We've got utilities asking for a small three-phase pole-mounted oil transformer for shops and farms at the end of a line, one that looks after itself so the crew doesn't hang extra gear beside it. 30 kVA, 60 Hz, 12470GrdY/7200 V in, 208Y/120 V out, 95 kV impulse on the high side, 65 K rise, and no more than 620 W lost in total at full load. It must trip on overload, give a warning you can see from the ground before it trips, and clear a dead short on the low side. If it fails inside, it has to take itself off the line. A lineman resets it with a hook stick, with no more than 120 N of pull. It lives outdoors from -20 to 40 °C.

It goes on two preset 3/4 inch pole bolts, 591 to 610 mm apart. Line wires are 8 to 2 AWG, the low-voltage pads are NEMA two-hole, the pole earth is 1/2-13, and three arresters each need two 1/2-13 threads 63.5 mm apart. Keep it under 850 mm wide and 1600 mm high over everything, because of the neighbouring wires, and under 520 kg with oil for the truck's hoist.

Figure on 1,000 a year at a works cost of about $3,200. We're a transformer and tank shop: tooling money covers a few simple dies for the big tank pieces, not press tools for every small part, and only two people here can set up fine mechanisms, so keep their work on a bench and not inside a tank.

## Design

**What the pole and the line ask**

Each phase is 10 kVA: 1.39 A at 7200 V and 83.3 A at 120 V. Parts and oil add up to 465 kg, which is 465 × 9.81 = 4560 N, and I take 4600 N. The hoist puts 2300 N on each of two hooks. On the pole the upper bolt carries all 4600 N, and the overhang adds 4600 × 355 / 591 = 2760 N outward. The tank must also hold its relief pressure, which I set at 0.7 bar.

**Three coils in a narrow tank**

The width limit settles the layout. A coil for one phase comes out 236 mm across its narrow side. Three of them on one three-phase core need 708 mm of bore, and with a hook reaching 100 mm out on each side that is over 900 mm. Three complete single-phase units side by side measure 914 mm across the cores alone. So I stack three units of one design at a pitch of 280 mm in a 550 mm tank. Height is what I have to spare. Only the top coil differs, by two extra turns that feed a warning lamp.

I choose 36 low-voltage turns, so 3.33 V a turn and 2160 high-voltage turns. Two wound core loops share each coil's eye, each 30 mm thick and 140 mm wide. At 96% fill that is 8064 mm² of steel, and 3.33 / (4.44 × 60 × 0.008064) = 1.55 T.

Copper would make a smaller coil, but for the same resistance it costs several times as much as aluminium, so the cost aim decides for aluminium. The low-voltage strip is 160 × 0.7 mm (0.74 A/mm²) and the high-voltage wire is 1.5 mm (0.79 A/mm²). The low-voltage winding is split, half inside the high-voltage winding and half outside. That keeps the voltage drop small, but also the impedance: I estimate 2.1%, so a terminal fault reaches 83.3 / 0.021 = 4 kA. The breaker has to live with that.

I estimate losses of 120 W in the cores, 365 W in the windings, and 65 W in breaker and leads. About 1.9 m² of oil-wetted wall sheds 550 W at 290 W/m², some 26 K above the air, so I need no radiators.

**Protection under the oil**

A breaker in a box outside would need more bushings and would not feel the oil's temperature. I put a three-pole breaker in the oil on top of the rack. Each pole's current runs through a hairpin bimetal, which responds to current and oil together. The bimetals turn one trip bar. Its first movement drops a small lever that lights a red lamp, and further movement releases the latch.

If the handle drove the contacts directly, they would open as slowly as the lineman pulls, and a held handle would block a trip. So the handle only swings a spring lever. Two springs snap a toggle over centre, and the toggle's far end is anchored on a cradle that the trip bar can release at any time. The contact bridges sit 65 mm from the crossbar, which turns 15.8°: 65 × sin 15.8° less 2.5 mm of wipe gives about 15 mm at each of two breaks a pole. Each contact spring has a rate of 5.2 N/mm and is compressed by 9 mm, so it presses with 47 N. I estimate 29 N of lift at the 6 kA peak of a fault.

For a failure inside, each high-voltage line has an under-oil fuse link. External cut-outs would be easier to re-fuse, but they are the extra gear that the crew should not have to hang. The price is that a blown link means lifting the cover.

**Getting wires through the tank**

The three high-voltage porcelains stand on the cover, 90° apart, with four sheds each. Fixed studs would need somebody's hand inside while the cover is closing. Instead each lead ends in a brass stem that is drawn up through its porcelain by a rod once the cover is down, and keyed against turning.

The four low-voltage bushings sit in the wall at 1102 mm, above the cold oil, so they need air clearance inside too. Each porcelain's shank reaches 32 mm in, inside a second porcelain cone, and keeps 34 mm between the wall's hole and the stud. Flat seats pressed into the round wall let bushings, handle gland and lamp seal on plain faces.

A bolted flange would close the cover, but with a dozen bolts to tighten evenly. I use a vee band with one M8 bolt. A stop sleeve between its lugs ends the travel when the 5.7 mm gasket is squeezed by 1.3 mm.

The tank holds 190 litres, to 1070 mm at 25 °C. Swollen by 8%, the oil still lies 17 mm below the relief port. At 0.7 bar the 2.5 mm wall carries 0.07 × 272.5 / 2.5 = 7.6 MPa, so there hanging decides more than pressure. The flat 4 mm floor has it harder: even with a rigid edge it bears 0.75 × 0.07 × (272.5 / 4)² = 244 MPa against a yield of 355 MPa, and its real edge gives. Floor, cover and band must still be worked out for 0.7 bar before release; the floor gets thicker plate or ribs if it falls short. The hangers are 8 mm plate on 220 × 300 × 5 mm pads that spread their load over the thin wall. Their slots open downward and end 591 mm apart; the lower one is deep enough for a bolt 610 mm away.

**How a thousand a year gets made**

The dies go where they pay: the cover is pressed, and the wall's flat seats are struck on a horn press. The shell is laser-cut flat, rolled and seam-welded; bottom and band are spun. Breaker plates, levers and straps are laser-cut and bent, which needs no tools of their own, and pivot holes are reamed afterwards. That asks for constant thickness and open bends. Pins and pillars are turned. The laminate carrying live parts is routed or sawn. Flat gaskets and plain pressboard are cut on steel-rule dies, while the cover gasket has a curved foot and is moulded. Line caps and low-voltage terminals are investment cast, since their shapes would waste much bar. I buy fuse links, lamp, relief valve, latch bearing, plugs and fasteners.

**Order of work**

The tank is welded, leak-tested and coated. Coils are wound, the cores laced through them, and the units banded between steel pans and slid into the rack. The breaker is built and calibrated on the bench, then bolted on top. The whole active part is oven-dried and lowered by two eyes onto pointed floor pins, then bolted to three wall brackets. Wall bushings, handle and lamp follow, and the oil goes in under vacuum. Last come the cover, the stems one by one, the caps, the band and the earth straps.

**Check against the brief**

- Width: met, 750 mm over the hooks against 850 mm. Height: met, about 1415 mm to the top of the line terminals against 1600 mm.
- Mass: met on paper, 465 kg with oil against 520 kg. The first unit gets weighed.
- Strength for hoist and pole: missed so far. Before that first lift, hooks, hangers and their pads must be worked out for 4600 N with the fivefold margin usual for lifting lugs, and with them the bending of the 2.5 mm wall round the pads. They get thicker plate or larger pads if they fall short.
- Ratio: met, 2160 / 36 = 60.
- Losses: 550 W estimated against 620 W; to be tested, as is the 65 K rise.
- 95 kV impulse: to be tested.
- Overload and warning: I expect the lamp at about 102 °C and the trip at 130 °C with all three bimetals hot. With one phase alone overloaded, both come later, near 116 and 140 °C. To be calibrated, and the 1 W lamp still has to be checked from the ground in sunlight.
- Dead short: to be tested at 4 kA. The low impedance makes this the hardest test.
- Internal failure: one fuse link in each line; clearing to be tested.
- Stick force: about 90 N estimated, at its highest while closing; to be measured.
- Cold: the fill is set to cover the bimetals down to -25 °C; to be checked on the first tank.
- Heat: in air of 40 °C the tank wall comes to some 40 + 26 = 66 °C at full load, and the oil round the breaker is hotter still. The calibration has to show that lamp and breaker stay at rest there.
- Pole bolts, line wire, earth and arrester threads: met. The 21 mm slots suit bolts 591 to 610 mm apart, the 8 mm eyes take stranded 2 AWG (7.4 mm) and close to 2 mm for 8 AWG (3.3 mm), and there is one 1/2-13 thread for the earth and three pairs 63.5 mm apart for the arresters.
- NEMA pads: met on all four. With two holes in the neutral's spade, a connector would have to share the bolt of the strap to the tank, and a crew fitting one would undo the tank's bond to the neutral. So the spade runs on 40 mm downward, to a third hole for the strap alone. That hole is 40 mm from the next one, and a connector's holes are 44.45 mm apart, so it can't be bolted there by mistake. On the neutral the connector's cable has to leave upward, clear of the strap's bolt. All four terminals are one casting, and on the phases the third hole stays empty.
- Bench work: met, the breaker is set before it meets the tank.
- Cost: not costed. Parts and labour have to be priced against $3,200 before release, and the dies, casting tools and gasket mould against the tooling money. Aluminium windings, three units of one design, laser-cut breaker parts and the single-bolt cover serve it.

One of these points is not yet in the model: it still has the hooks, hangers and pads from before that strength calculation.

design.py (build123d, millimetres) builds the pieces and their assembly, and ends with product, the parts list, where each made piece names the folder of its shop programs. Its other words: bodies: what moves as one, the first standing still; joins: how the copies of a body hold; joints: a tree, each at 0 in the pose drawn; stops: copies that meet at the end of a range; loops: pins that close a linkage; followers: pushed along until they touch; springs: their two ends; order: each copy with the way it comes from, and how far; show: about six seconds of the product at work; bends: pressed aside as the other moves; yearly: how many are made in a year; spec: the ratings, loads, sizes and flows of such a product; harnesses: wires and cables with their ends, holds and runs, cut to length; fills: oil, gas, sand, potting or vacuum in a vessel, not drawn. Part 1 of 5:

FILE: design.py
"""Three-phase pole-mounted oil transformer: 30 kVA, 12470GrdY/7200 to 208Y/120 V, with fuse links, breaker and signal lamp."""
from math import asin, atan2, cos, degrees, dist, radians, sin, sqrt, tan

from build123d import *


# Angles round the tank run from the front (-y) toward +x.

# ---- Rating, a phase
PHASE_VA, HV_VOLTS, LV_VOLTS, HERTZ = 10000, 7200, 120, 60

# ---- Holes
SINK = 0.3  # chamfer at the mouth of a thread or bore
CLEARANCE = {3: 3.4, 4: 4.5, 5: 5.5, 6: 6.6, 8: 9}  # ISO 273 medium, by the screw's size
CLOSE_FIT = {3: 3.2, 6: 6.4, 8: 8.4}  # ISO 273 fine

# ---- Tank
TANK_R = 275
WALL = 2.5
BORE_R = TANK_R - WALL
BEAD_Z, BEAD_W, BEAD_R = 631, 20, 7
FLOOR_Z, FLOOR_T, FLOOR_RIM, FLOOR_KNUCKLE, WELD_PLAY = 25, 4, 21, 10.5, 0.1
FLAT_OUT, FLAT_SKIRT, FLAT_SLOPE, LV_FLAT_D, WALL_FLAT_D = 0.5, 6, 22, 47, 40  # flat seats pressed into the wall for bushings, gland and lamp
FLOOR_PIN, FLOOR_PIN_D, FLOOR_PIN_H, FLOOR_PIN_TAPER, FLOOR_PIN_TIP = (195, -104), 30, 45, 25, 4
HOOK_AT, HOOK_Z, HOOK_T = (-90, 90), 1031, 8
HOOK_HOLE, HOOK_HOLE_AT = 16, (32, 40)
HOOK_PAD_Z, HOOK_PAD_W, HOOK_PAD_H, HOOK_PAD_T, PLUG_WELD_D, PLUG_WELD_PITCH = 1080, 80, 150, 5, 12, 45
LUG_Z, LUG_T = 766, 15
BOSS_D, BOSS_L = 19, 13
UNC_D, UNC_PITCH = 12.7, 1.954  # 1/2-13 UNC
ARRESTER_AT, ARRESTER_Z = (-110, 70, 145), 1026
ARRESTER_PITCH = 63.5
NEUTRAL_PAD_Z = 957
NEUTRAL_PAD_D = 28  # the strap lies on 375 mm2 of it
EARTH_PAD = (-120, 133)
DRAIN = (0, 65)
FILLER = (125, 1135)
PLUG_BOSS_D, PLUG_BOSS_L, PLUG_HOLE = 30, 14, 18
PLUG_D, PLUG_PITCH, PLUG_IN = 21.3, 1.814, 11  # 1/2 NPT
RELIEF = (-150, 1158)  # its port stays 17 above oil that has swollen by 8%
RELIEF_D, RELIEF_PITCH, RELIEF_HOLE, RELIEF_BOSS_D = 13.7, 1.411, 11, 24  # 1/4 NPT
HANGER_Z, HANGER_PITCH, HANGER_SLOT = 1020, 591, 21  # IEEE C57.12.20 lugs 23 1/4 inch apart, for 3/4 inch pole bolts up to 24 inch apart
HANGER_W, HANGER_OUT, HANGER_T, HANGER_BEND = 130, 80, 8, 16
HANGER_THROAT, HANGER_MOUTH, UPPER_HANGER, LOWER_HANGER = 45, 50, (-155, 80), (-75, 45)  # lower and upper edge from the slot's end
HANGER_PAD_W, HANGER_PAD_H, HANGER_PAD_T = 220, 300, 5
PLATE_AT = (130, 800)
PLATE_W, PLATE_H, PLATE_T, PLATE_OUT, PLATE_BRACKET_T = 100, 70, 1, 20, 2
PLATE_RIVETS = [(x, y) for x in (-42, 42) for y in (-27, 27)]

# ---- Cover and band
BAND_Z, BAND_R, BAND_T, BAND_NOSE, BAND_SLOPE = 1190, 297, 2.5, 5, 30
BAND_H, BAND_LIP_R, BAND_GAP_AT, BAND_GAP = 28, 279, -106, 3
BAND_BOLT_R, BAND_LUG_T, BAND_LUG_OFF = 305, 8, 12
BAND_STOP_D, BAND_STOP_BORE = 15, 8.5
BAND_BOLT_L = 70  # its nut starts with the lugs 22 short of the stop; the gasket touches at 8
BAND_FOOT_Z, BAND_FOOT_T, BAND_FOOT_OUT, BAND_FOOT_TO = 9.5, 4, 300, 24  # the feet run on to this angle from the gap
BOND_BOSS_Z, BOND_BOSS_L, BOND_T, BOND_W = 1138, 20, 1, 16
COVER_BOND, COVER_BOSS_R, COVER_BOSS_L = (163, 1150), 242, 12
CURL_R = 6.5
# Six layers of powder lie in the vee, two each on curl, lip and band. With them the gasket is squeezed by 23% at the band's stop
GASKET_GAP, VEE_COATS, GASKET_SQUEEZE = 5, 0.6, 1.3  # the gap is between bare metal
COVER_T = 2.5
COVER_R, COVER_TOP, COVER_SLOPE, COVER_KNUCKLE = 276, 1258, 6, 22
SEAT_D, SEAT_H = 86, 4
BLANK_SEAT = (-6, 183)

# ---- High-voltage bushings; heights from the porcelain's foot
HV_AT, HV_CIRCLE_R = (-126, 144, 54), 184
HV_GASKET_T, HV_GASKET_SET = 5, 4
HV_STOP_D = 68
HV_FOOT_D, HV_TOP, HV_NECK_D = 88, 131, 32
SHED_Z, SHED_PITCH, SHED_DS, HV_CORE_DS = 38, 27.5, (84, 80, 76, 72), (46, 42, 40, 39)
HV_HOLE, HV_SHANK_D, HV_SHANK_L, HV_TAIL_D, HV_BORE = 57, 54, 210, 36, 20  # what meets porcelain leaves room for its 3% of scatter
HV_GROOVE_D, HV_GROOVE_Z, HV_GROOVE_W, HV_GROOVE_R = 40, -26, 13, 2
HV_CLAMP_T, HV_CUSHION_D, HV_CUSHION_T, HV_JACK_R, HV_JACK_AT, HV_JACK_L = 8, 60, 2, 37, (60, 180, 300), 30
CAP_GASKET_T, CAP_GASKET_SET, CAP_GASKET_BORE, CAP_THREAD = 4, 3.2, 15, 11
CAP_D, CAP_T, CAP_HEAD_D, EYE_Z, EYE_SEAT_X, EYE_NUT_X = 37, 8, 18, 27, 4, 9.5
HV_HEAD_T, HV_RECESS_D, HV_KEY_PLAY = 20, 17.5, 0.8
STEM_D, STEM_OUT, STEM_THREAD, STEM_NECK, STEM_KEY_D, STEM_FLATS = 8, 12, 16, 7, 12, 9
STEM_COLLAR_D, STEM_COLLAR_T, STEM_CUSHION_T, STEM_CUP_D, STEM_CUP_L, STEM_CUP_BORE = 18, 4, 1.5, 8, 12, 2.5
DRAW_THREAD, DRAW_DEPTH, STEM_KEY_TAPER, HV_KEY_FUNNEL = 4, 6, 4, 1  # M4 in the stem's tip for the draw rod, and the lead-ins of its key
EYE_HEADING, EYEBOLT_D, EYEBOLT_L, EYEBOLT_PLAIN = 72, 8, 22, 4

# ---- Low-voltage bushings; lengths from the outside of the flat seat
LV_AT, LV_Z = (-30, -10, 10, 30), 1102
LV_FLANGE_D, LV_NECK_D, LV_MOUTH_D, LV_MOUTH = 44, 29, 38, 35
LV_HOLE, LV_SHANK_D, LV_SHANK_L, LV_BORE, LV_SEAT_IN, LV_SEAT_D, LV_CONE_L, LV_CONE_BORE, LV_CONE_ROOM, LV_CONE_TAPER = 27.5, 26, 32, 13.5, 5, 28.5, 48, 28.5, 30, 26
LV_GASKET_D, LV_GASKET_T, LV_GROOVE_D, LV_GROOVE = 33, 6, 36, 4.6  # squeezed by 23% all round
RIM_CUSHION_T, LV_CUSHION_T, CONE_CUSHION_T = 0.8, 2, 1.5
LV_KEY_W, LV_KEY_R, LV_KEY_PLAY = 4, 11, 0.5
LV_STUD_D, LV_STUD_END, LV_STUD_THREAD, LV_COLLAR_D, LV_EAR_R = 12, -90, 40, 26, 17
SPADE_FROM, SPADE_TO, SPADE_H, SPADE_T, SPADE_HOLES = 54, 99, 68, 6, 77
SPADE_TAIL = 40  # the spade runs on downward to the neutral strap's own hole; a connector's pitch doesn't fit it
NEMA_HOLE, NEMA_PITCH = 14.3, 44.45  # NEMA two-hole pad
MOUTH_SEAL_D, MOUTH_SEAL_T, MOUTH_SEAL_SET, MOUTH_STOP_D, MOUTH_STOP_BORE, MOUTH_NOTCH = 19, 3, 2.4, 27.5, 21.5, 4
NEUTRAL_T = 2
GROUND_BOLT_L = 19

# ---- Handle and lamp
HANDLE_AT, HANDLE_Z, HANDLE_LEAN = -76, 1082, 33
HANDLE_OUT, HANDLE_T, HANDLE_L = 30, 6, 68
HANDLE_SWING, HANDLE_PAST = 60, 8  # up to open and relatch, and down past closed to reset the lamp
GLAND_D, GLAND_OUT, GLAND_FLANGE, GLAND_FLATS, GLAND_HEX_D, GLAND_HEX_OUT = 45, 22, 6, 24, 27, 15
# Face seals: the O-ring's bore and cord, its groove's outer diameter, width and depth. Squeezed by 25%, they fill 80% at most
GLAND_SEAL, LAMP_SEAL = (28, 3.55, 35.2, 5, 2.7), (22, 2, 26.2, 2.7, 1.5)
GLAND_IN, GLAND_LEAD_IN, WALL_THREAD, WALL_THREAD_END, WALL_HOLE = 22, 0.8, 20, -1.8, 20.4  # M20 x 1.5
SHAFT_D, SHAFT_FLATS, SHAFT_COLLAR_D, SHAFT_SCREW, SHAFT_THREAD = 12, 9, 16, 5, 11
O_RING_Z, SHAFT_GROOVE_D, O_RING_GROOVE, SHAFT_CLIP_GROOVE = 12, 9, 2.4, 1.15  # for O-ring 9 x 1.8 and DIN 6799 9
LAMP, LAMP_D, LAMP_OUT = (-50, 995), 29, 21
LAMP_IN = 32

# ---- Cores and coils, from the middle of a unit. 3.33 V a turn on 8064 mm2 net gives 1.55 T at 60 Hz
LV_TURNS, LV_STRIP, HV_TURNS, HV_WIRE = 36, (160, 0.7), 2160, 1.5  # HV in 24 layers of 90 on paper 0.25
LAMP_TURNS, LAMP_WIRE, LAMP_AMPS = 2, 1.25, 0.17
CORE_BUILD, CORE_STRIP, WINDOW_W, WINDOW_H, WINDOW_R = 30, 140, 92, 180, 3
COIL_H, COLLAR_H, PAD_T, PACKER_T, DUCT, STICK_W = 174, 15, 3, 4, 6, 8
FORMER_T, LV_BUILD, BARRIER_T, HV_BUILD, WRAP_T = 2, 15, 4, 46, 1
LAMP_WINDING_T, LAMP_WINDING_H, LAMP_WINDING_Z, LAMP_WRAP_H = 1.5, 4, 40, 12
LEAD_W, LEAD_T, LEAD_BEND, LEAD_X, LEAD_Z, LEAD_Y = 20, 3, 5.5, 18, 104, -203
LEAD_HOLE, LEAD_BOLT_Z, LEAD_BOLT_L, SERIES_TOP = CLEARANCE[6], 65, 20, 125
HV_EXITS = [(0, 145), (-50, -105)]  # line and neutral end
LINER_T, PAN_T, PAN_L, PAD_L, RIM_PACKER_L, RIM_PACKER_T = 2, 3, 384, 190, 290, 3
LEG_LINER_T = 0.8
TIE_W, TIE_T, TIE_LAP = 32, 1.5, 22
CORE_BAND_W, CORE_BAND_T, CORE_BAND_Y, PAN_SLOT = 19, 0.6, 50, 4
CORE_EARTH_W, CORE_EARTH_T, CORE_EARTH_IN, CORE_EARTH_Z, CORE_EARTH_SCREW = 15, 0.5, 30, -77, (162, -103)
PAN_BOLTS = [(x, y) for x in (-175, 175) for y in (-40, 40)]

# ---- Rack, boards and fuse links
UNIT_PITCH, RACK_X, RACK_Y, RACK_TOP = 280, 195, 75, 870
SECTION_W, CHANNEL_H, SECTION_T, FOOT_BAR_L, FOOT_BAR_T, TOP_PLATE_T = 40, 20, 3, 512, 5, 6
FOOT_BAR_H, FOOT_EYE_W, FOOT_EYE_T, FOOT_EYE_HOLE = 16, 48, 6, 32
RACK_EYE, RACK_EYE_W, RACK_EYE_T, RACK_EYE_Z, RACK_EYE_HOLE = (208, -85), 44, 8, 55, 20
ANCHOR_AT, ANCHOR_R, ANCHOR_T, ANCHOR_SHIMS = (-90, 30, 150), 250, 5, 4  # the rack stands on the floor, and shims fill the gap over each bracket
BOARD_T, RISER_Y, RISER_XS, RISER_CLEAT_D, LAMP_CLEAT = 6, -230, (-65, -8), 8.6, (-100, -190)
LINK_Y, LINK_XS, LINK_D, LINK_BELOW, LINK_ABOVE, LINK_STUD = 215, (-60, 60, 0), 16, 30, 100, 12
BAR_W, BAR_T, BAR_TAP, BAR_SLOT = 25, 3, 80, (27, 4)
HV_LUG_T, LV_LUG_T = 0.8, 2.5  # cable lugs under the nuts
LEAD_POSTS, LEAD_POST_D, LEAD_POST_Z, LEAD_POST_THREAD, HV_CLEAT_D = [(90, 75, -64), (130, -52, -78)], 16, 95, 14, 3.5  # x, y and the lead's heading

# ---- Breaker: x along the poles from the crossbar, y inward from the toggle, z up from the slabs
BREAKER_R, POST_D, POST_H, BASE_T, BASE_RIM, SLAB_T, SLAB_LINER_T = 170, 16, 20, 3, 18, 12, 3
BASE_X, BASE_Y = (-92, 161), (-35, 257)
POSTS = [(-25, -46), (-60, 7), (75, 103), (-60, 246), (128, 246)]
SLAB_Y, CONTACT_SLAB_X, TERMINAL_SLAB_X = (35, 226), (-85, -25), (86, 155)
SLAB_SCREWS = [(x, y) for x in (-55, 93) for y in (46, 218)]
POLE_YS, TIP_PITCH, LANE, STRAP_W, STRAP_T = (86, 140, 194), 20, 14, 12, 3
TIP_SCREW_PITCH, STRAP_SCREW_X, LOAD_SCREW_X, TERMINAL_X, LOAD_PAD_X, TERMINAL_Z = 28, 100, 144, 174, 162, 32
CONTACT_X, TIP_D, TIP_T, WIPE, SPARE_WIPE = -65, 10, 2, 2.5, 3
ARM_T, ARM_H, BRIDGE_W, TONGUE_X, TONGUE_W, TONGUE_STEP, FORK_W, FORK_L = 16, 10, 15, -14, 5, 1, 5.5, 8
GUIDE_D, GUIDE_HOLE, GUIDE_SPIGOT, GUIDE_CLIP_D = 8, 8.5, 6, 6  # for DIN 6799 6; the bridge rocks by 1 from tip to tip
CROSSBAR, CROSSBAR_D, CROSSBAR_END_D = (0, 32), 14, 12
TRIP_BAR, TRIP_SQUARE, TRIP_END_D, TRIP_SWING = (110, 62), 8, 6, 16
PADDLE_T, FINGER_L, PADDLE_SCREW_YS, TRIP_GAP, TRIP_SCREW_L = 3, 36, (66, 120, 174), 1.5, 16
BIMETAL_X, BIMETAL_T, BIMETAL_RIVET_Z, BIMETAL_RIVET_HOLE, BIMETAL_SCREW_Z, BIMETAL_TOP = 126, 2, 15, 4.1, 98, 104
SIDE_GAP, SIDE_T, SIDE_FOOT, SIDE_X, SIDE_TOP, END_PLATE_Y, SIDE_SCREW_XS = 26, 3, 20, (-40, 138), 72, 229, (-32, 68)
LEVER_L, HEEL_L, LINK_L, TOGGLE_TILT, KNEE_ROLLER_D = 35, 42, 30, 60, 8
CRADLE, CRADLE_LIFT, CRADLE_SLEEVE_D, LIFT_STOP_AT = (21, 73), 1, 12, 62
CHEEK, CHEEK_W, CHEEK_GAP, STUD_R, STUD_D, SPRING_BAR_R, SPRING_BAR_AT = (-12, 80), 16, 1.2, 40, 8, 65, 25
SPRING_BAR_D, SPRING_Y, HOOK_GROOVE_D, KNEE_GROOVE_D, HOOK_GROOVE = 10, 15, 8, 3, 3
SHAFT_X, CRANK_L, ROD_L, ROD_HOLE, ROD_ROOM = 18, 35, 100, 5.2, 7
CRANK_T, CRANK_W, CRANK_HUB_D, CRANK_SLOT, CRANK_SLOT_ROOT = 12, 14, 20, 6, 18
BUFFER, BLOCK_W, BLOCK_H, BLOCK_T, BLOCK_BOLT_PITCH, FRAME_SLEEVE_D, FRAME_SLEEVE_BORE = (18, 11.5), 40, 25, 14, 28, 12, 7
PLUNGER_D, PLUNGER_SHANK_D, PLUNGER_HEAD_D, PLUNGER_HEAD_T, BUFFER_TRAVEL = 6, 8, 13, 3, 4.5
ROLLER_D, ROLLER_BORE, ROLLER_T, ROLLER_RING_D, ROLLER_THREAD = 13, 4, 5, 6.9, 7  # ball bearing 624
ROLLER_HEAD_H, ROLLER_FLATS = 3, 5.5
HUB_D, LEVER_T, CRADLE_T, LATCH_T, LINK_T, LINK_W, PLAY = 26, 8, 4, 6, 2, 12, 0.1
PIN_D, PILLAR_D, PILLAR_END_D, CROSS_PIN_D, LATCH_PIN_D = 5, 8, 6, 4, 2
CLIP_D, CLIP_GROOVE, CLIP_END = 4, 0.75, 2.5  # for DIN 6799 4
LEDGE_Z, LATCH_BITE, LATCH_HUB, LATCH_BACK, SEAT_X, SEAT_T, SEAT_SCREW_X, SEAT_PEG_D, PEG_D = 34, 1.5, 8, 14, 140, 2, 149, 4, 6
SIGNAL, SIGNAL_Y, SIGNAL_T, SIGNAL_CATCH, SIGNAL_DROP, SIGNAL_LIFT, SIGNAL_FREE = (50, 37), 46, 6, 1.3, 2.5, 1.5, 5
SIGNAL_STUD_D, SIGNAL_STUD_IN, SIGNAL_STUD_PLAIN, SIGNAL_FLATS, SIGNAL_FLATS_L = 10, 12, 2, 8, 8
SIGNAL_SEAT, SIGNAL_SEAT_W, SIGNAL_PEG_W, SIGNAL_PEG_L = (-26, -9), 20, 5, 7  # from the lever's pivot
LEAF_W, LEAF_T, LEAF_Z, LEAF_GAP, SOLE_GAP, LEAF_TIP_X, LEAF_SCREW_XS = 8, 0.5, 6, 1.5, 0.8, 105, (117, 126, 141, 150)
TAB_W, TAB_LS = 4.8, (25, 18)  # push-on tabs 4.8 x 0.5 to DIN 46244
EARTH_STUD, EARTH_STUD_D, EARTH_STUD_L, EARTH_LUG_T, LOCK_WASHER = (148, -22), 4, 12, 0.8, (8, 4.3, 0.5)
RESISTOR, RESISTOR_L, RESISTOR_H, RESISTOR_FOOT, RESISTOR_HOLES = (100, 25), 49, 14, 2, [(-9.15, -9.9), (9.15, 9.9)]
GUARD_T, GUARD_TOP, GUARD_SCREW, GUARD_HOLE, GUARD_SCREWS = 1.5, 112, 3, 3.8, [(96, 66), (124, 66)]
BARRIER_YS, POLE_BARRIER_T, POLE_BARRIER_IN, RIB_H = (103, 157), 3, 5, 15

OIL_LITRES = 190  # to 1070 above the ground at 25 C, which covers the bimetals and the ends of the HV porcelains down to -25 C

# ---- Places worked out from the sizes
NOSE_R = BAND_R - BAND_T - BAND_NOSE
CURL_AT_R = BORE_R + CURL_R
HV_CAP_Z = HV_TOP + CAP_GASKET_SET
STEM_COLLAR_Z = -HV_HEAD_T - STEM_CUSHION_T
STEM_END = STEM_COLLAR_Z - STEM_COLLAR_T - STEM_CUP_L
LV_COLLAR_AT = LV_MOUTH - LV_SEAT_IN + MOUTH_SEAL_SET
SHAFT_CLIP_AT = -GLAND_IN - 0.2
LV_CONE_AT = -WALL - LV_CUSHION_T
LV_WASHER_AT = LV_CONE_AT - LV_CONE_L - CONE_CUSHION_T
NEUTRAL_PAD_L = BOSS_L + FLAT_OUT
FLIP = Rot(180, 0, 0)
ON_FLOOR = (Align.CENTER, Align.CENTER, Align.MIN)


def wall(angle, z, out=0):
    """A place on the tank: x to the right as seen from outside, y up, z outward."""
    return Rot(0, 0, angle) * Pos(0, -TANK_R - out, z) * Rot(90, 0, 0)


def fin(angle, z):
    """A place for a plate that stands on the tank edgewise: x outward, y up."""
    return wall(angle, z) * Rot(0, -90, 0)


def band_half(r):
    """Half the height inside the band's vee at a radius."""
    return BAND_NOSE / cos(radians(BAND_SLOPE)) + (NOSE_R - r) * tan(radians(BAND_SLOPE))


def seat(angle, r):
    """The top of a raised seat, in the cover's own frame."""
    return Rot(0, 0, angle) * Pos(0, -r, COVER_TOP - BAND_Z - r * tan(radians(COVER_SLOPE))) * Rot(COVER_SLOPE, 0, 0) * Pos(0, 0, SEAT_H)


def swung(point, angle, about=(0, 0)):
    """A point of a plane, turned anticlockwise about another."""
    v = (Vector(point) - Vector(about)).rotate(Axis.Z, angle) + Vector(about)
    return v.X, v.Y


CURL_Z = CURL_R / cos(radians(BAND_SLOPE)) - band_half(CURL_AT_R)
HV_FEET = [Pos(0, 0, BAND_Z) * seat(a, HV_CIRCLE_R) * Pos(0, 0, HV_GASKET_SET) for a in HV_AT]
HV_CAPS = [foot * Pos(0, 0, HV_CAP_Z) * Rot(0, 0, EYE_HEADING - 90 - a) for foot, a in zip(HV_FEET, HV_AT)]
LV_PLACES = [wall(a, LV_Z, FLAT_OUT) for a in LV_AT]
NEUTRAL_PAD = (LV_AT[0], NEUTRAL_PAD_Z)
STRAP_HOLE_Y = -NEMA_PITCH / 2 - SPADE_TAIL
SPADE_BOLT = LV_PLACES[0] * Pos(0, STRAP_HOLE_Y, SPADE_HOLES) * Rot(0, 90, 0)
BAND_BOLT = wall(BAND_GAP_AT, BAND_Z, BAND_BOLT_R - TANK_R) * Rot(0, 90, 0)
BAND_GRIP = BAND_LUG_OFF + BAND_LUG_T
BAND = Pos(0, 0, BAND_Z) * Rot(0, 0, BAND_GAP_AT - 90)
BAND_FEET = [BAND * end * Pos(0, 0, side * (BAND_FOOT_Z + BAND_FOOT_T / 2)) for end in (Location(), FLIP) for side in (1, -1)]
BOND_BOSS = (BAND_GAP_AT, BOND_BOSS_Z)
COVER_BOSS = Pos(0, 0, BAND_Z) * seat(COVER_BOND[0], COVER_BOSS_R) * Pos(0, 0, -SEAT_H)
BOND_BOSSES = [wall(*BOND_BOSS), wall(*COVER_BOND)]
BOND_FACES = [*[boss * Pos(0, 0, BOND_BOSS_L) for boss in BOND_BOSSES], COVER_BOSS * Pos(0, 0, COVER_BOSS_L)]
FLOOR_PINS = [Rot(0, 0, a) * Pos(*FLOOR_PIN, FLOOR_Z) for a in (0, 180)]
HANGER_PAD_ZS = [HANGER_Z + sum(UPPER_HANGER) / 2, HANGER_Z - HANGER_PITCH + sum(LOWER_HANGER) / 2]
ARRESTER_BOSSES = [(a, ARRESTER_Z + k * ARRESTER_PITCH) for a in ARRESTER_AT for k in (0, 1)]
HV_CLAMPS = [foot * Pos(0, 0, HV_GROOVE_Z + HV_CUSHION_T) * Rot(0, 0, -90) for foot in HV_FEET]
JACKS = [clamp * Pos(*swung((HV_JACK_R, 0), a)) * FLIP for clamp in HV_CLAMPS for a in HV_JACK_AT]
JACK_TIP = -HV_GROOVE_Z - HV_CUSHION_T - HV_GASKET_SET - COVER_T
HV_TOPS = [foot * Pos(0, 0, HV_TOP) for foot in HV_FEET]
STUD_WASHERS = [place * Pos(0, 0, LV_WASHER_AT) * FLIP for place in LV_PLACES]
INSIDE_FLAT = Pos(0, 0, FLAT_OUT - WALL) * Rot(0, 0, 90) * FLIP
GLAND = wall(HANDLE_AT, HANDLE_Z)
HANDLE = GLAND * Rot(0, 0, HANDLE_LEAN - 90)

# Each layer of a coil: half its eye across x, half its eye along y, and its build. Oil ducts lie at both ends.
COIL_FLAT = CORE_BUILD - 2
FORMER = (CORE_BUILD + 1, CORE_STRIP / 2 + PACKER_T, FORMER_T)


def over(layer, build, duct=0):
    return layer[0] + layer[2], layer[1] + layer[2] + duct, build


INNER_LV = over(FORMER, LV_BUILD, DUCT)
INNER_BARRIER = over(INNER_LV, BARRIER_T, DUCT)
HV_LAYER = over(INNER_BARRIER, HV_BUILD)
OUTER_BARRIER = over(HV_LAYER, BARRIER_T)
OUTER_LV = over(OUTER_BARRIER, LV_BUILD, DUCT)
WRAP = over(OUTER_LV, WRAP_T, LEAD_T / 2)
LAMP_LAYER = over(WRAP, LAMP_WINDING_T)
# In front, each duct has a lead in the place of one stick, which moves to the middle
STICKS = [(0 if side < 0 and x == lead else x, side * (layer[1] - DUCT / 2)) for layer, lead in [(INNER_LV, -LEAD_X), (INNER_BARRIER, LEAD_X), (OUTER_LV, LEAD_X)] for side in (-1, 1) for x in (-LEAD_X, LEAD_X)]
LOOP_W = WINDOW_W + 2 * CORE_BUILD
LOOP_X = (LOOP_W + LEG_LINER_T) / 2
STRAP_X = LOOP_X + LOOP_W / 2 + LEG_LINER_T
CORE_TOP = WINDOW_H / 2 + CORE_BUILD
UNIT_TOP = CORE_TOP + LINER_T + PAN_T
PAN_RIM = UNIT_TOP - WINDOW_H / 2
YOKE_FLAT = WINDOW_W - 2 * WINDOW_R
EDGE_STRIP_H = (COIL_H - LV_STRIP[0]) / 2
UNIT_ZS = [FLOOR_Z + CHANNEL_H + UNIT_TOP + k * UNIT_PITCH for k in range(3)]
UNITS = [Pos(0, 0, z) for z in UNIT_ZS]
UNIT_ENDS = [unit * end for unit in UNITS for end in (FLIP, Location())]
UNIT_SIDES = [unit * Rot(0, 0, a) for unit in UNITS for a in (180, 0)]
PAN_SIDE = CORE_STRIP / 2 + RIM_PACKER_T + PAN_T
CORE_EARTH_X = LOOP_X + (LOOP_W - CORE_BUILD) / 2
CORE_EARTHS = [side * Pos(CORE_EARTH_SCREW[0], -PAN_SIDE, CORE_EARTH_SCREW[1]) * Rot(90, 0, 0) for side in UNIT_SIDES]
SHELVES = [Pos(0, 0, z - UNIT_TOP) for z in UNIT_ZS]
PAN_SEATS = [shelf * Pos(*spot, PAN_T) for shelf in SHELVES for spot in PAN_BOLTS]
BOARDS = [Pos(0, 0, z + UNIT_TOP) for z in UNIT_ZS[1:]]
LINKS = [BOARDS[1] * Pos(x, LINK_Y, BOARD_T) for x in LINK_XS]
LINK_ENDS = [link * end for link in LINKS for end in (Pos(0, 0, -LINK_BELOW) * FLIP, Pos(0, 0, LINK_ABOVE))]
BAR = Pos(-LEAD_X, LEAD_Y - LEAD_T / 2, UNIT_ZS[0] + LEAD_BOLT_Z) * Rot(90, 0, 0)
BAR_HOLES = [0, UNIT_PITCH, 2 * UNIT_PITCH, 2 * UNIT_PITCH + BAR_TAP]
BAR_SLOT_AT = (-LEAD_X, LEAD_Y - (LEAD_T + BAR_T) / 2)
FINISH_PADS = [unit * Pos(LEAD_X, LEAD_Y, LEAD_Z + LEAD_T / 2) for unit in UNITS]
ANCHORS = [Rot(0, 0, a) * Pos(0, -ANCHOR_R, RACK_TOP) for a in ANCHOR_AT]
RACK_DECK = Pos(0, 0, RACK_TOP + TOP_PLATE_T)
LEAD_POST_FEET = [RACK_DECK * Pos(x, y) * Rot(0, 0, a) for x, y, a in LEAD_POSTS]


def meet(a, ra, b, rb):
    """Where two circles cross, on the left of the line from the first centre to the second."""
    span = Vector(b) - Vector(a)
    along = (ra**2 - rb**2 + span.length**2) / (2 * span.length)
    return swung((a[0] + along, a[1] + sqrt(ra**2 - along**2)), heading(a, b), a)


def heading(a, b):
    return degrees(atan2(b[1] - a[1], b[0] - a[0]))


def polar(centre, r, angle, left=0):
    """The point at a distance and heading from a centre, or one to the left of it."""
    return swung((centre[0] + r, centre[1] + left), angle, centre)


DECK = -SLAB_T - SLAB_LINER_T
SLAB_Z = RACK_TOP + TOP_PLATE_T + POST_H + BASE_T - DECK
SIDE_OUT = SIDE_GAP + SIDE_T
CHEEK_IN, CHEEK_OUT = SIDE_OUT + CHEEK_GAP, SIDE_OUT + CHEEK_GAP + CRADLE_T
BREAKER = Rot(0, 0, HANDLE_AT) * Pos(-SHAFT_X, -BREAKER_R, SLAB_Z)
# The mechanism as closed, in (x, z). The toggle is straight: lever pin, knee, cradle pin
SHAFT = (SHAFT_X, HANDLE_Z - SLAB_Z)
CRANK_PIN = polar(SHAFT, CRANK_L, -HANDLE_SWING / 2)
LEVER_PIN = polar(CROSSBAR, LEVER_L, TOGGLE_TILT + 90)
KNEE, CRADLE_PIN = polar(LEVER_PIN, LINK_L, TOGGLE_TILT), polar(LEVER_PIN, 2 * LINK_L, TOGGLE_TILT)
ROLLER = (TRIP_BAR[0] + LATCH_BITE, LEDGE_Z + ROLLER_D / 2)
BLOCK_TOP, BLOCK_Y = BUFFER[1] + BLOCK_H / 2, -SIDE_OUT - BLOCK_T / 2
BLOCK_BOLTS = [(BUFFER[0] + side * BLOCK_BOLT_PITCH / 2, BUFFER[1]) for side in (-1, 1)]
# Open or tripped, the drive lever's heel lies on the front frame sleeve
ARM_SWING = -heading(CROSSBAR, BLOCK_BOLTS[1]) - degrees(asin((ARM_H + FRAME_SLEEVE_D) / 2 / dist(CROSSBAR, BLOCK_BOLTS[1])))
OPEN_LEVER_PIN = swung(LEVER_PIN, -ARM_SWING, CROSSBAR)
CRADLE_SWING = round(heading(CRADLE, KNEE) - heading(CRADLE, meet(OPEN_LEVER_PIN, LINK_L, CRADLE, dist(CRADLE, KNEE))), 2)


def toggle_fold(cradle):
    """How far the toggle folds to open the contacts, at an angle of the cradle."""
    pin = swung(CRADLE_PIN, -cradle, CRADLE)
    return round(TOGGLE_TILT - cradle - heading(meet(OPEN_LEVER_PIN, LINK_L, pin, LINK_L), pin), 2)


def lever_stud(handle):
    """Where the rod holds the spring lever's stud, at an angle of the handle."""
    return meet(swung(CRANK_PIN, handle, SHAFT), ROD_L, CHEEK, STUD_R)


def spring_bar(handle):
    return polar(CHEEK, SPRING_BAR_R, SPRING_BAR_AT + heading(CHEEK, lever_stud(handle)) - heading(CHEEK, lever_stud(0)))


STUD, PAST_STUD, SPRING_BAR = lever_stud(0), lever_stud(-HANDLE_PAST), spring_bar(0)
# At the end of the handle's swing the spring bar has pushed the cradle's horn until the roller is over its latch
HORN_AT, TAIL_AT = heading(CRADLE, spring_bar(HANDLE_SWING)) - CRADLE_LIFT, heading(CRADLE, ROLLER)
# Pillars: one ends the cradle's lift, the other both ends of the latch's swing
PILLARS = [polar(CRADLE, LIFT_STOP_AT, TAIL_AT + CRADLE_LIFT, (LINK_W + PILLAR_D) / 2),
           (TRIP_BAR[0] + (LATCH_BACK + PILLAR_D / 2) / cos(radians(TRIP_SWING)) + PILLAR_D * tan(radians(TRIP_SWING)), TRIP_BAR[1] - PILLAR_D)]
# Closed, the outer cheek rests on the plunger's head; the plunger's lengths count from the top of its block
PLUNGER_TOP = round(STUD[1] - CHEEK_W / 2 - BLOCK_TOP, 2)
ARM_YS = [y - TIP_PITCH / 2 for y in POLE_YS]
BIMETAL_YS = [y + LANE / 2 for y in POLE_YS]
BRIDGE_Z = STRAP_T + 2 * TIP_T
ARM_UNDER = CROSSBAR[1] - ARM_H / 2
TIP_YS = [y + lane for y in POLE_YS for lane in (-TIP_PITCH, 0)]
STRAP_SCREW_XS = (CONTACT_X - TIP_SCREW_PITCH / 2, CONTACT_X + TIP_SCREW_PITCH / 2, STRAP_SCREW_X)
STRAP_SCREWS = [*[(x, y) for y in TIP_YS for x in STRAP_SCREW_XS], *[(LOAD_SCREW_X, y + LANE) for y in POLE_YS]]
SIDE_SCREW_Y = SIDE_FOOT - 7
SIDE_SCREWS = [(x, y) for y in (SIDE_OUT - SIDE_SCREW_Y, END_PLATE_Y + SIDE_SCREW_Y, SIDE_SCREW_Y - SIDE_OUT) for x in SIDE_SCREW_XS]
PADDLE_X = TRIP_BAR[0] + TRIP_SQUARE / 2
LEAF_SCREWS = [(x, SIGNAL_Y) for x in LEAF_SCREW_XS]
RESISTOR_SCREWS = [(RESISTOR[0] + x, RESISTOR[1] + z) for x, z in RESISTOR_HOLES]
INNER_LINK_Y = CRADLE_T / 2 + PLAY + LINK_T / 2
OUTER_LINK_Y = INNER_LINK_Y + LINK_T + PLAY
SHORT_GRIP, LONG_GRIP = (2 * (y + LINK_T / 2 + PLAY) for y in (INNER_LINK_Y, OUTER_LINK_Y))
ROD_Y, STUD_GRIP, SIGNAL_GRIP = -SIGNAL_Y, SIGNAL_Y + ROD_ROOM / 2, SIGNAL_Y + SIGNAL_T / 2 + PLAY
SIGNAL_SHOULDER = SIGNAL_Y - SIGNAL_T / 2 - PLAY - SIDE_OUT
HOOK_GROOVES = [y - HOOK_GROOVE / 2 for y in (-SPRING_Y, SPRING_Y)]
SHAFT_END = BREAKER_R - ROD_Y - CRANK_T / 2 - TANK_R
SHAFT_TIPS = (SHAFT_END + 0.3, HANDLE_OUT + HANDLE_T - 0.3)
SHAFT_GROOVES = [(SHAFT_CLIP_AT - SHAFT_CLIP_GROOVE, SHAFT_CLIP_GROOVE), (O_RING_Z - O_RING_GROOVE / 2, O_RING_GROOVE)]
LEVER_DOWEL = Rot(0, 0, 70) * Rot(0, 90, 0)
JOURNAL_ZS = (-SIDE_OUT - 0.2, 0.2 - END_PLATE_Y)
ARM_TIP = CONTACT_X + TONGUE_X - 3
GUIDE_GRIP = CROSSBAR[1] + ARM_H / 2 + WIPE - BRIDGE_Z - STRAP_T
# The inner stud comes down on the signal lever's horn; a rivet in the base centres the signal spring
SIGNAL_REACH = round(SIGNAL[0] - PAST_STUD[0])
SIGNAL_HORN = round(PAST_STUD[1] - PIN_D / 2 - SIGNAL[1] + SIGNAL_REACH * tan(radians(SIGNAL_LIFT)), 1)
SPRING_PEG = (SIGNAL[0] + SIGNAL_SEAT[0], SIGNAL_Y)
# Clips, each by the face that looks toward the handle: four on the toggle, two on the cheeks' pivots, two on the rod, one on the signal lever
PIN_CLIPS = [(*LEVER_PIN, LONG_GRIP / 2), (*KNEE, LONG_GRIP / 2), (*KNEE, -LONG_GRIP / 2 - 0.7), (*CRADLE_PIN, SHORT_GRIP / 2), (*CHEEK, SHORT_GRIP - CHEEK_OUT), (*CHEEK, CHEEK_OUT - SHORT_GRIP - 0.7),
             (*CRANK_PIN, ROD_Y + LONG_GRIP / 2), (*STUD, -STUD_GRIP - 0.7), (*SIGNAL, SIGNAL_GRIP)]


def flat(x, y, z=0):
    """A place in the breaker, z up."""
    return BREAKER * Pos(x, y, z)


def edgewise(x, z, y=0, turn=0):
    """A place in the plane of the toggle: y up, z toward the handle."""
    return flat(x, y, z) * Rot(90, 0, 0) * Rot(0, 0, turn)


def endwise(x, y, z):
    """A place across the poles: y up, z toward the terminals."""
    return flat(x, y, z) * Plane.YZ.location


TOGGLE_SPRINGS = [edgewise(*KNEE, y, heading(KNEE, SPRING_BAR)) * Pos(-KNEE_GROOVE_D / 2, 0) * Rot(0, 90, 0) for y in (-SPRING_Y, SPRING_Y)]
SHAFT_ENDS = [HANDLE * Pos(0, 0, HANDLE_OUT + HANDLE_T), HANDLE * Pos(0, 0, SHAFT_END) * FLIP]
# Bolted joints of the LV circuit, each the face under the washers and the metal below it: neutral bar, finish leads, line and load straps.
ALUMINIUM_JOINTS = [*[(BAR * Pos(0, y, BAR_T), BAR_T + LEAD_T * (k < 3)) for k, y in enumerate(BAR_HOLES)], *[(pad, LEAD_T) for pad in FINISH_PADS]]
COPPER_JOINTS = [*[(flat(TERMINAL_X, y - TIP_PITCH, STRAP_T), STRAP_T) for y in POLE_YS], *[(endwise(LOAD_PAD_X, y + LANE, TERMINAL_Z), STRAP_T) for y in POLE_YS]]
# Springs: wire, outside, active coils, free and fitted length
CONTACT_SPRING = (1.3, 12, 4.5, 26, ARM_UNDER - BRIDGE_Z - STRAP_T)  # 34 N at first touch, 47 N closed; the 6 kA peak of a fault lifts with 29 N
TOGGLE_SPRING = (2.2, 15, 15.5, 56, round(dist(KNEE, SPRING_BAR) + (KNEE_GROOVE_D + HOOK_GROOVE_D) / 2, 1))  # each pulls with 140 N closed, 100 N open and 200 N at most
LATCH_SPRING = (0.7, 9, 7, 28, SEAT_X - TRIP_BAR[0] - LATCH_BACK)  # 7.3 to 8.5 N against 4 N of friction in the trip bar's bearings
BUFFER_SPRING = (1.3, 12, 7, 37, PLUNGER_TOP - PLUNGER_HEAD_T)  # 58 to 71 N against 23 to 32 N of the cheek
SIGNAL_SPRING = (1.2, 14, 11, 51, SIGNAL[1] + SIGNAL_SEAT[1] + SLAB_T)  # 10 N, which leaves 2 N on the lamp contact


# ---- Sketches that many pieces share
def outline(points, plane=Plane.XY):
    """A closed outline through (u, v) or (u, v, corner radius)."""
    corners = []
    for before, point, after in zip([points[-1], *points], points, [*points[1:], points[0]]):
        here = Vector(point[:2])
        back, on = (Vector(before[:2]) - here).normalized(), (Vector(after[:2]) - here).normalized()
        radius, half = (point[2] if len(point) > 2 else 0), radians(back.get_angle(on)) / 2
        crown = here + (back + on).normalized() * (radius / sin(half) - radius) if radius else None
        corners.append((here + back * (radius / tan(half)), crown, here + on * (radius / tan(half))))
    with BuildSketch(plane) as sketch:
        with BuildLine():
            for (start, crown, end), following in zip(corners, [*corners[1:], corners[0]]):
                if crown is not None:
                    ThreePointArc(start, crown, end)
                if (following[0] - end).length > 1e-6:
                    Line(end, following[0])
        make_face()
    return sketch.sketch


def strip(points, thick, plane=Plane.XY):
    """The section of bent sheet along a middle line through (u, v) or (u, v, middle radius); bends are one thickness inside unless given."""
    spots = [Vector(p[:2]) for p in points]
    normals = [(b - a).normalized().rotate(Axis.Z, 90) for a, b in zip(spots, spots[1:])]
    sides = {1: [], -1: []}
    for point, spot, first, second in zip(points, spots, [normals[0], *normals], [*normals, normals[-1]]):
        turn = first.cross(second).Z
        radius = point[2] if len(point) > 2 else 1.5 * thick
        for side, edge in sides.items():
            at = spot + (first + second) * (side * thick / 2 / (1 + first.dot(second)))
            edge.append((at.X, at.Y, radius - side * thick / 2 * (1 if turn > 0 else -1) if abs(turn) > 1e-9 else 0))
    return outline(sides[1] + sides[-1][::-1], plane)


def drawn(points):
    """Half the section of a round piece, (radius, z), to revolve about z."""
    return outline(points, Plane.XZ)


def double_d(d, flats, plane=Plane.XY):
    with BuildSketch(plane) as sketch:
        Circle(d / 2)
        Rectangle(d, flats, mode=Mode.INTERSECT)
    return sketch.sketch


def beside_flats(d, flats, z):
    """What two spanner flats take off a round, at a height."""
    with BuildSketch(Plane.XY.offset(z)) as sketch:
        with GridLocations(0, flats + d, 1, 2):
            Rectangle(d, d)
    return sketch.sketch


def discs(d, places, plane=Plane.XY):
    with BuildSketch(plane) as sketch:
        with Locations(*places):
            Circle(d / 2)
    return sketch.sketch


def blind_thread(d, pitch, depth):
    """Half the section of a tapped hole that runs down from z = 0, with its countersink and its drilled end."""
    r, core, floor = d / 2, round(d - pitch, 1) / 2, -depth - 2 * pitch
    return drawn([(0, 0), (r + SINK, 0), (r, -SINK), (r, -depth), (core, -depth), (core, floor), (0, floor - core * tan(radians(20)))])


def make_ring(outer, bore, high):
    """Washers, flat gaskets and sleeves."""
    with BuildPart() as ring:
        Cylinder(outer / 2, high, align=ON_FLOOR)
        Hole(bore / 2)
    return ring.part


# ---- Standard parts
FLATS = {3: 5.5, 4: 7, 5: 8, 6: 10, 8: 13, 10: 16, 12: 18, UNC_D: 19, 16: 24, 20: 30}
HEAD_H = {5: 3.5, 6: 4, 8: 5.3, 10: 6.4, 12: 7.5, UNC_D: 8}
NUT_H = {3: 2.4, 4: 3.2, 5: 4.7, 6: 5.2, 8: 6.8, 10: 8.4, 12: 10.8, 16: 8, 20: 10}
LOCK_NUT_H = {4: 5, 5: 6.2, 6: 7, 8: 9.2}
THIN_NUT_H = {8: 4}
# Weld nuts to DIN 929: flats, height, the hole for the pilot, and the pilot's height
WELD_NUT = {8: (14, 6.5, 10.5, 0.9), 10: (17, 8, 12.5, 1.15)}
WASHER = {4: (9, 4.3, 0.8), 5: (10, 5.3, 1), 8: (16, 8.4, 1.6), 10: (20, 10.5, 2), 12: (24, 13, 2.5)}
SPRING_WASHER, DISC_SPRING = (14.8, 8.1, 1.6), (25, 12.2, 1.5)  # pressed flat
NEUTRAL_SPRING, WALL_WASHER = (25, 13.2, 2), (33, 21, 1.4)  # pressed flat
CONICAL_WASHER = {4: (9, 4.3, 1), 6: (14, 6.4, 1.5), 8: (18, 8.4, 2), 10: (23, 10.5, 2.5), 12: (29, 13, 3)}  # pressed flat
LARGE_WASHER = {5: (15, 5.3, 1.2), 6: (18, 6.4, 1.6), 8: (24, 8.4, 2)}
PAN_HEAD = {3: (5.6, 2.4), 4: (8, 3.1), 5: (9.5, 3.7)}
CLIP = {4: (9, 0.7), 6: (12, 0.7), 9: (18.5, 1.1)}
# Cable lug to DIN 46235 12-35: palm's width and thickness, reach, barrel's diameter and length
LUG = {12: (21, LV_LUG_T, 42, 12.5, 20)}
# Two disc springs, rim to rim, give 3.8 kN over 1.1 of travel; settling and heat take 0.3 of it, and leave 2.8 kN
STUD_SPRINGS = [washer * Pos(0, 0, WASHER[12][2] + k * DISC_SPRING[2]) for washer in STUD_WASHERS for k in (0, 1)]
STUD_NUTS = [spring * Pos(0, 0, DISC_SPRING[2]) for spring in STUD_SPRINGS[1::2]]
STUD_LUGS = [nut * Pos(0, 0, NUT_H[12]) * Rot(0, 0, 90) for nut in STUD_NUTS]
WALL_NUT = INSIDE_FLAT * Pos(0, 0, WALL_WASHER[2])
# The faces of the plain washers at the neutral strap's two ends
NEUTRAL_JOINTS = [end * Pos(0, 0, NEUTRAL_T + WASHER[12][2]) for end in (wall(*NEUTRAL_PAD, NEUTRAL_PAD_L), SPADE_BOLT * Pos(0, 0, SPADE_T / 2))]
# The stem's nut stands out of the porcelain by the thickness of the squeezed cap gasket
HV_RECESS = WASHER[8][2] + THIN_NUT_H[8] - CAP_GASKET_SET
# Large washers spread the bolt's 5 kN on aluminium to 23 MPa
LEAD_JOINTS = [*[(place * Pos(0, 0, LARGE_WASHER[6][2]), grip + 2 * LARGE_WASHER[6][2]) for place, grip in ALUMINIUM_JOINTS], *COPPER_JOINTS]
ROLLER_Y = CRADLE_T / 2 + WASHER[4][2] + ROLLER_T / 2
ROLLER_GRIP = ROLLER_T + WASHER[4][2] + CRADLE_T


def hexagon(flats, high):
    with BuildPart() as head:
        with BuildSketch():
            RegularPolygon(flats / 2, 6, major_radius=False)
        extrude(amount=high)
        r, edge = flats / 2, flats * 0.08
        revolve(drawn([(0, 0), (r, 0), (1.2 * r, edge), (1.2 * r, high - edge), (r, high), (0, high)]), Axis.Z, mode=Mode.INTERSECT)
    return head.part


def make_bolt(d, length):
    with BuildPart() as bolt:
        add(hexagon(FLATS[d], HEAD_H[d]))
        revolve(drawn([(0, 0), (d / 2, 0), (d / 2, 0.6 - length), (d / 2 - 0.6, -length), (0, -length)]), Axis.Z)
    return bolt.part


def make_nut(d, heights=NUT_H):
    with BuildPart() as nut:
        add(hexagon(FLATS[d], heights[d]))
        Hole(d / 2)
    return nut.part


def make_lock_nut(d):
    r = FLATS[d] / 2 - 0.3
    with BuildPart() as nut:
        add(hexagon(FLATS[d], NUT_H[d]))
        revolve(drawn([(0, 0), (r, 0), (r, LOCK_NUT_H[d], 1), (0, LOCK_NUT_H[d])]), Axis.Z)
        Hole(d / 2)
    return nut.part


def make_weld_nut(d):
    flats, high, hole, pilot = WELD_NUT[d]
    with BuildPart() as nut:
        add(hexagon(flats, high))
        Cylinder((hole - PLAY) / 2, 2 * pilot)
        Hole(d / 2)
    return nut.part


def make_washer(d):
    return make_ring(*WASHER[d])


def make_screw(d, length):
    across, high = PAN_HEAD[d]
    with BuildPart() as screw:
        revolve(drawn([(0, high), (across / 2, high, 0.55 * high), (across / 2, 0), (d / 2, 0), (d / 2, 0.4 - length), (d / 2 - 0.4, -length), (0, -length)]), Axis.Z)
        with Locations(Pos(0, 0, high), Pos(0, 0, high) * Rot(0, 0, 90)):
            Box(0.9 * d, 0.2 * d, high, mode=Mode.SUBTRACT)
    return screw.part


def make_stud(d, length):
    with BuildPart() as stud:
        Cylinder(d / 2, length, align=ON_FLOOR)
        chamfer(stud.edges().sort_by(Axis.Z)[-1], 0.45)
    return stud.part


def make_rivet(d, grip):
    r, high = 0.875 * d, 0.6 * d
    with BuildPart() as rivet:
        revolve(drawn([(0, high), (r, high, high), (r, 0), (d / 2, 0), (d / 2, -grip), (r, -grip), (r, -grip - high, high), (0, -grip - high)]), Axis.Z)
    return rivet.part


def make_spring_pin(d, length):
    return make_ring(d, 0.6 * d, length)


def make_clip(groove):
    outer, thick = CLIP[groove]
    with BuildPart() as clip:
        add(make_ring(outer, groove, thick))
        with Locations((outer / 2, 0)):
            Box(outer, 0.83 * groove, thick, align=ON_FLOOR, mode=Mode.SUBTRACT)
    return clip.part

def make_lug(d):
    """As crimped; its cable leaves toward +x."""
    wide, thick, reach, barrel, long = LUG[d]
    with BuildPart() as lug:
        extrude(discs(barrel, [(0, barrel / 2 - 0.1)], Plane.YZ), reach)
        extrude(outline([(reach - long - barrel / 2, 0), (reach, 0), (reach, barrel), (reach - long, barrel)], Plane.XZ), barrel, both=True, mode=Mode.INTERSECT)
        half = [(-wide / 2, wide / 2, wide / 2), (wide / 2, wide / 2, wide / 2), (reach - long, barrel / 4)]
        extrude(outline([*half, *[(p[0], -p[1], *p[2:]) for p in half[::-1]]]), thick)
        Hole(WASHER[d][1] / 2)
    return lug.part


def make_resistor():
    """Aluminium-housed, with a solder tag at each end of x."""
    with BuildPart() as resistor:
        Box(27, RESISTOR_H, RESISTOR_H, align=ON_FLOOR)
        with Locations(*RESISTOR_HOLES):
            Box(8.7, 7.6, RESISTOR_FOOT, align=ON_FLOOR)
            Hole(CLOSE_FIT[3] / 2)
        extrude(discs(2, [(0, RESISTOR_H / 2)], Plane.YZ), RESISTOR_L / 2, both=True)
    return resistor.part


def make_o_ring(bore, cord):
    with BuildPart() as ring:
        Torus((bore + cord) / 2, cord / 2)
    return ring.part


# ---- Tank
SHELL_HOLES = [*[((a, LV_Z), LV_HOLE) for a in LV_AT], ((HANDLE_AT, HANDLE_Z), WALL_HOLE), (LAMP, WALL_HOLE), (DRAIN, PLUG_HOLE), (FILLER, PLUG_HOLE), (RELIEF, RELIEF_HOLE)]
SHELL_FLATS = [*[((a, LV_Z), LV_FLAT_D) for a in LV_AT], ((HANDLE_AT, HANDLE_Z), WALL_FLAT_D), (LAMP, WALL_FLAT_D)]
WALL_MID = TANK_R - WALL / 2
BEAD = [(WALL_MID, BEAD_Z - BEAD_W / 2, 4), (WALL_MID + BEAD_W, BEAD_Z, BEAD_R), (WALL_MID, BEAD_Z + BEAD_W / 2, 4)]


def shell_hole(d):
    """A bushing's hole has a tongue that keeps the porcelain from turning."""
    with BuildSketch() as hole:
        Circle(d / 2)
        if d == LV_HOLE:
            with Locations((0, LV_KEY_R)):
                Rectangle(LV_KEY_W, d, align=(Align.CENTER, Align.MIN), mode=Mode.SUBTRACT)
    return hole.sketch


def flat_profile(d):
    """Half the section of the punch that presses a flat seat."""
    low = -FLAT_SKIRT * tan(radians(FLAT_SLOPE))
    return drawn([(0, 0), (d / 2, 0), (d / 2 + FLAT_SKIRT, low), (0, low)])


def make_shell():
    mid, curl, z = WALL_MID, CURL_R - WALL / 2, BAND_Z + CURL_Z
    rim = [(mid, z + curl, curl), (mid + 2 * curl, z + curl, curl), (mid + 2 * curl, z - curl * tan(radians(35)), curl), swung((mid + 2 * curl, z), -70, (CURL_AT_R, z))]
    with BuildPart() as shell:
        revolve(strip([(mid, 0), *BEAD, *rim], WALL, Plane.YZ), Axis.Z)
        for place, d in SHELL_FLATS:
            for face, mode in [(wall(*place, FLAT_OUT), Mode.ADD), (wall(*place, FLAT_OUT - WALL), Mode.SUBTRACT)]:
                revolve(face * flat_profile(d), face.z_axis, mode=mode)
        for place, d in SHELL_HOLES:
            extrude(wall(*place) * shell_hole(d), 2 * WALL, both=True, mode=Mode.SUBTRACT)
    return shell.part


def make_bottom():
    r = BORE_R - WELD_PLAY - FLOOR_T / 2
    with BuildPart() as bottom:
        revolve(strip([(0, -FLOOR_T / 2), (r, -FLOOR_T / 2, FLOOR_KNUCKLE), (r, -FLOOR_RIM)], FLOOR_T, Plane.YZ), Axis.Z)
    return bottom.part


def make_lifting_hook():
    with BuildPart() as hook:
        extrude(outline([(0, 0), (46, 25, 12), (45, 98, 12), (62, 99, 5), (74, 81, 12), (104, 81, 14), (91, 136, 5), (76, 142, 5), (0, 99)]), HOOK_T / 2, both=True)
        with Locations(HOOK_HOLE_AT):
            Hole(HOOK_HOLE / 2)
    return hook.part


def make_pad(r, wide, high, thick):
    """A plate rolled to a middle radius; its origin is the tank's axis."""
    span = degrees(wide / r)
    with BuildPart() as pad:
        revolve(strip([(r, -high / 2), (r, high / 2)], thick, Plane.XZ.rotated((0, 0, -90 - span / 2))), Axis.Z, span)
    return pad.part


def make_hook_pad():
    """Welded inside the wall, round its edge and through its holes, it takes the hook's moment with slings up to 30 degrees from upright."""
    with BuildPart() as pad:
        add(make_pad(BORE_R - WELD_PLAY - HOOK_PAD_T / 2, HOOK_PAD_W, HOOK_PAD_H, HOOK_PAD_T))
        extrude(discs(PLUG_WELD_D, [(0, k * PLUG_WELD_PITCH) for k in (-1, 0, 1)], Plane.XZ), TANK_R, mode=Mode.SUBTRACT)
    return pad.part


def make_hanger_pad():
    """Welded all round on the outside, it spreads a hanger's load over the thin wall."""
    return make_pad(TANK_R + HANGER_PAD_T / 2, HANGER_PAD_W, HANGER_PAD_H, HANGER_PAD_T)


def make_side_lug():
    with BuildPart() as lug:
        extrude(outline([(0, 0), (42, 24, 28), (49, 54, 55), (41, 81, 6), (0, 52)]), LUG_T / 2, both=True)
    return lug.part


def make_boss(outer, thread, length):
    with BuildPart() as boss:
        Cylinder(outer / 2, length, align=ON_FLOOR)
        chamfer(boss.edges().sort_by(Axis.Z)[-1], 1)
        with Locations((0, 0, length)):
            CounterSinkHole(thread / 2, thread / 2 + SINK, counter_sink_angle=90)
    return boss.part


def make_arrester_boss():
    return make_boss(BOSS_D, UNC_D, BOSS_L)


def make_neutral_pad():
    return make_boss(NEUTRAL_PAD_D, UNC_D, NEUTRAL_PAD_L)


def make_plug_boss():
    return make_boss(PLUG_BOSS_D, PLUG_D, PLUG_BOSS_L)


def make_relief_boss():
    return make_boss(RELIEF_BOSS_D, RELIEF_D, PLUG_BOSS_L)


def make_bond_boss():
    return make_boss(BOSS_D, 8, BOND_BOSS_L)


def make_cover_boss():
    return make_boss(BOSS_D, 8, COVER_BOSS_L)


def make_floor_pin():
    """Its point finds the rack's eye from wherever the foot bars let it hang; at 1 g sideways each pin takes 0.6 kN."""
    r = FLOOR_PIN_D / 2
    with BuildPart() as pin:
        revolve(drawn([(0, 0), (r, 0), (r, FLOOR_PIN_H - FLOOR_PIN_TAPER), (FLOOR_PIN_TIP / 2, FLOOR_PIN_H), (0, FLOOR_PIN_H)]), Axis.Z)
    return pin.part


def saddle(wide, out, thick, radius, pad=0):
    """The section of a channel whose legs stand on the tank, or on a pad."""
    x, foot = (wide - thick) / 2, sqrt((TANK_R + pad) ** 2 - (wide / 2 - thick) ** 2) - TANK_R
    return strip([(-x, foot), (-x, out - thick / 2, radius), (x, out - thick / 2, radius), (x, foot)], thick, Plane.XZ)
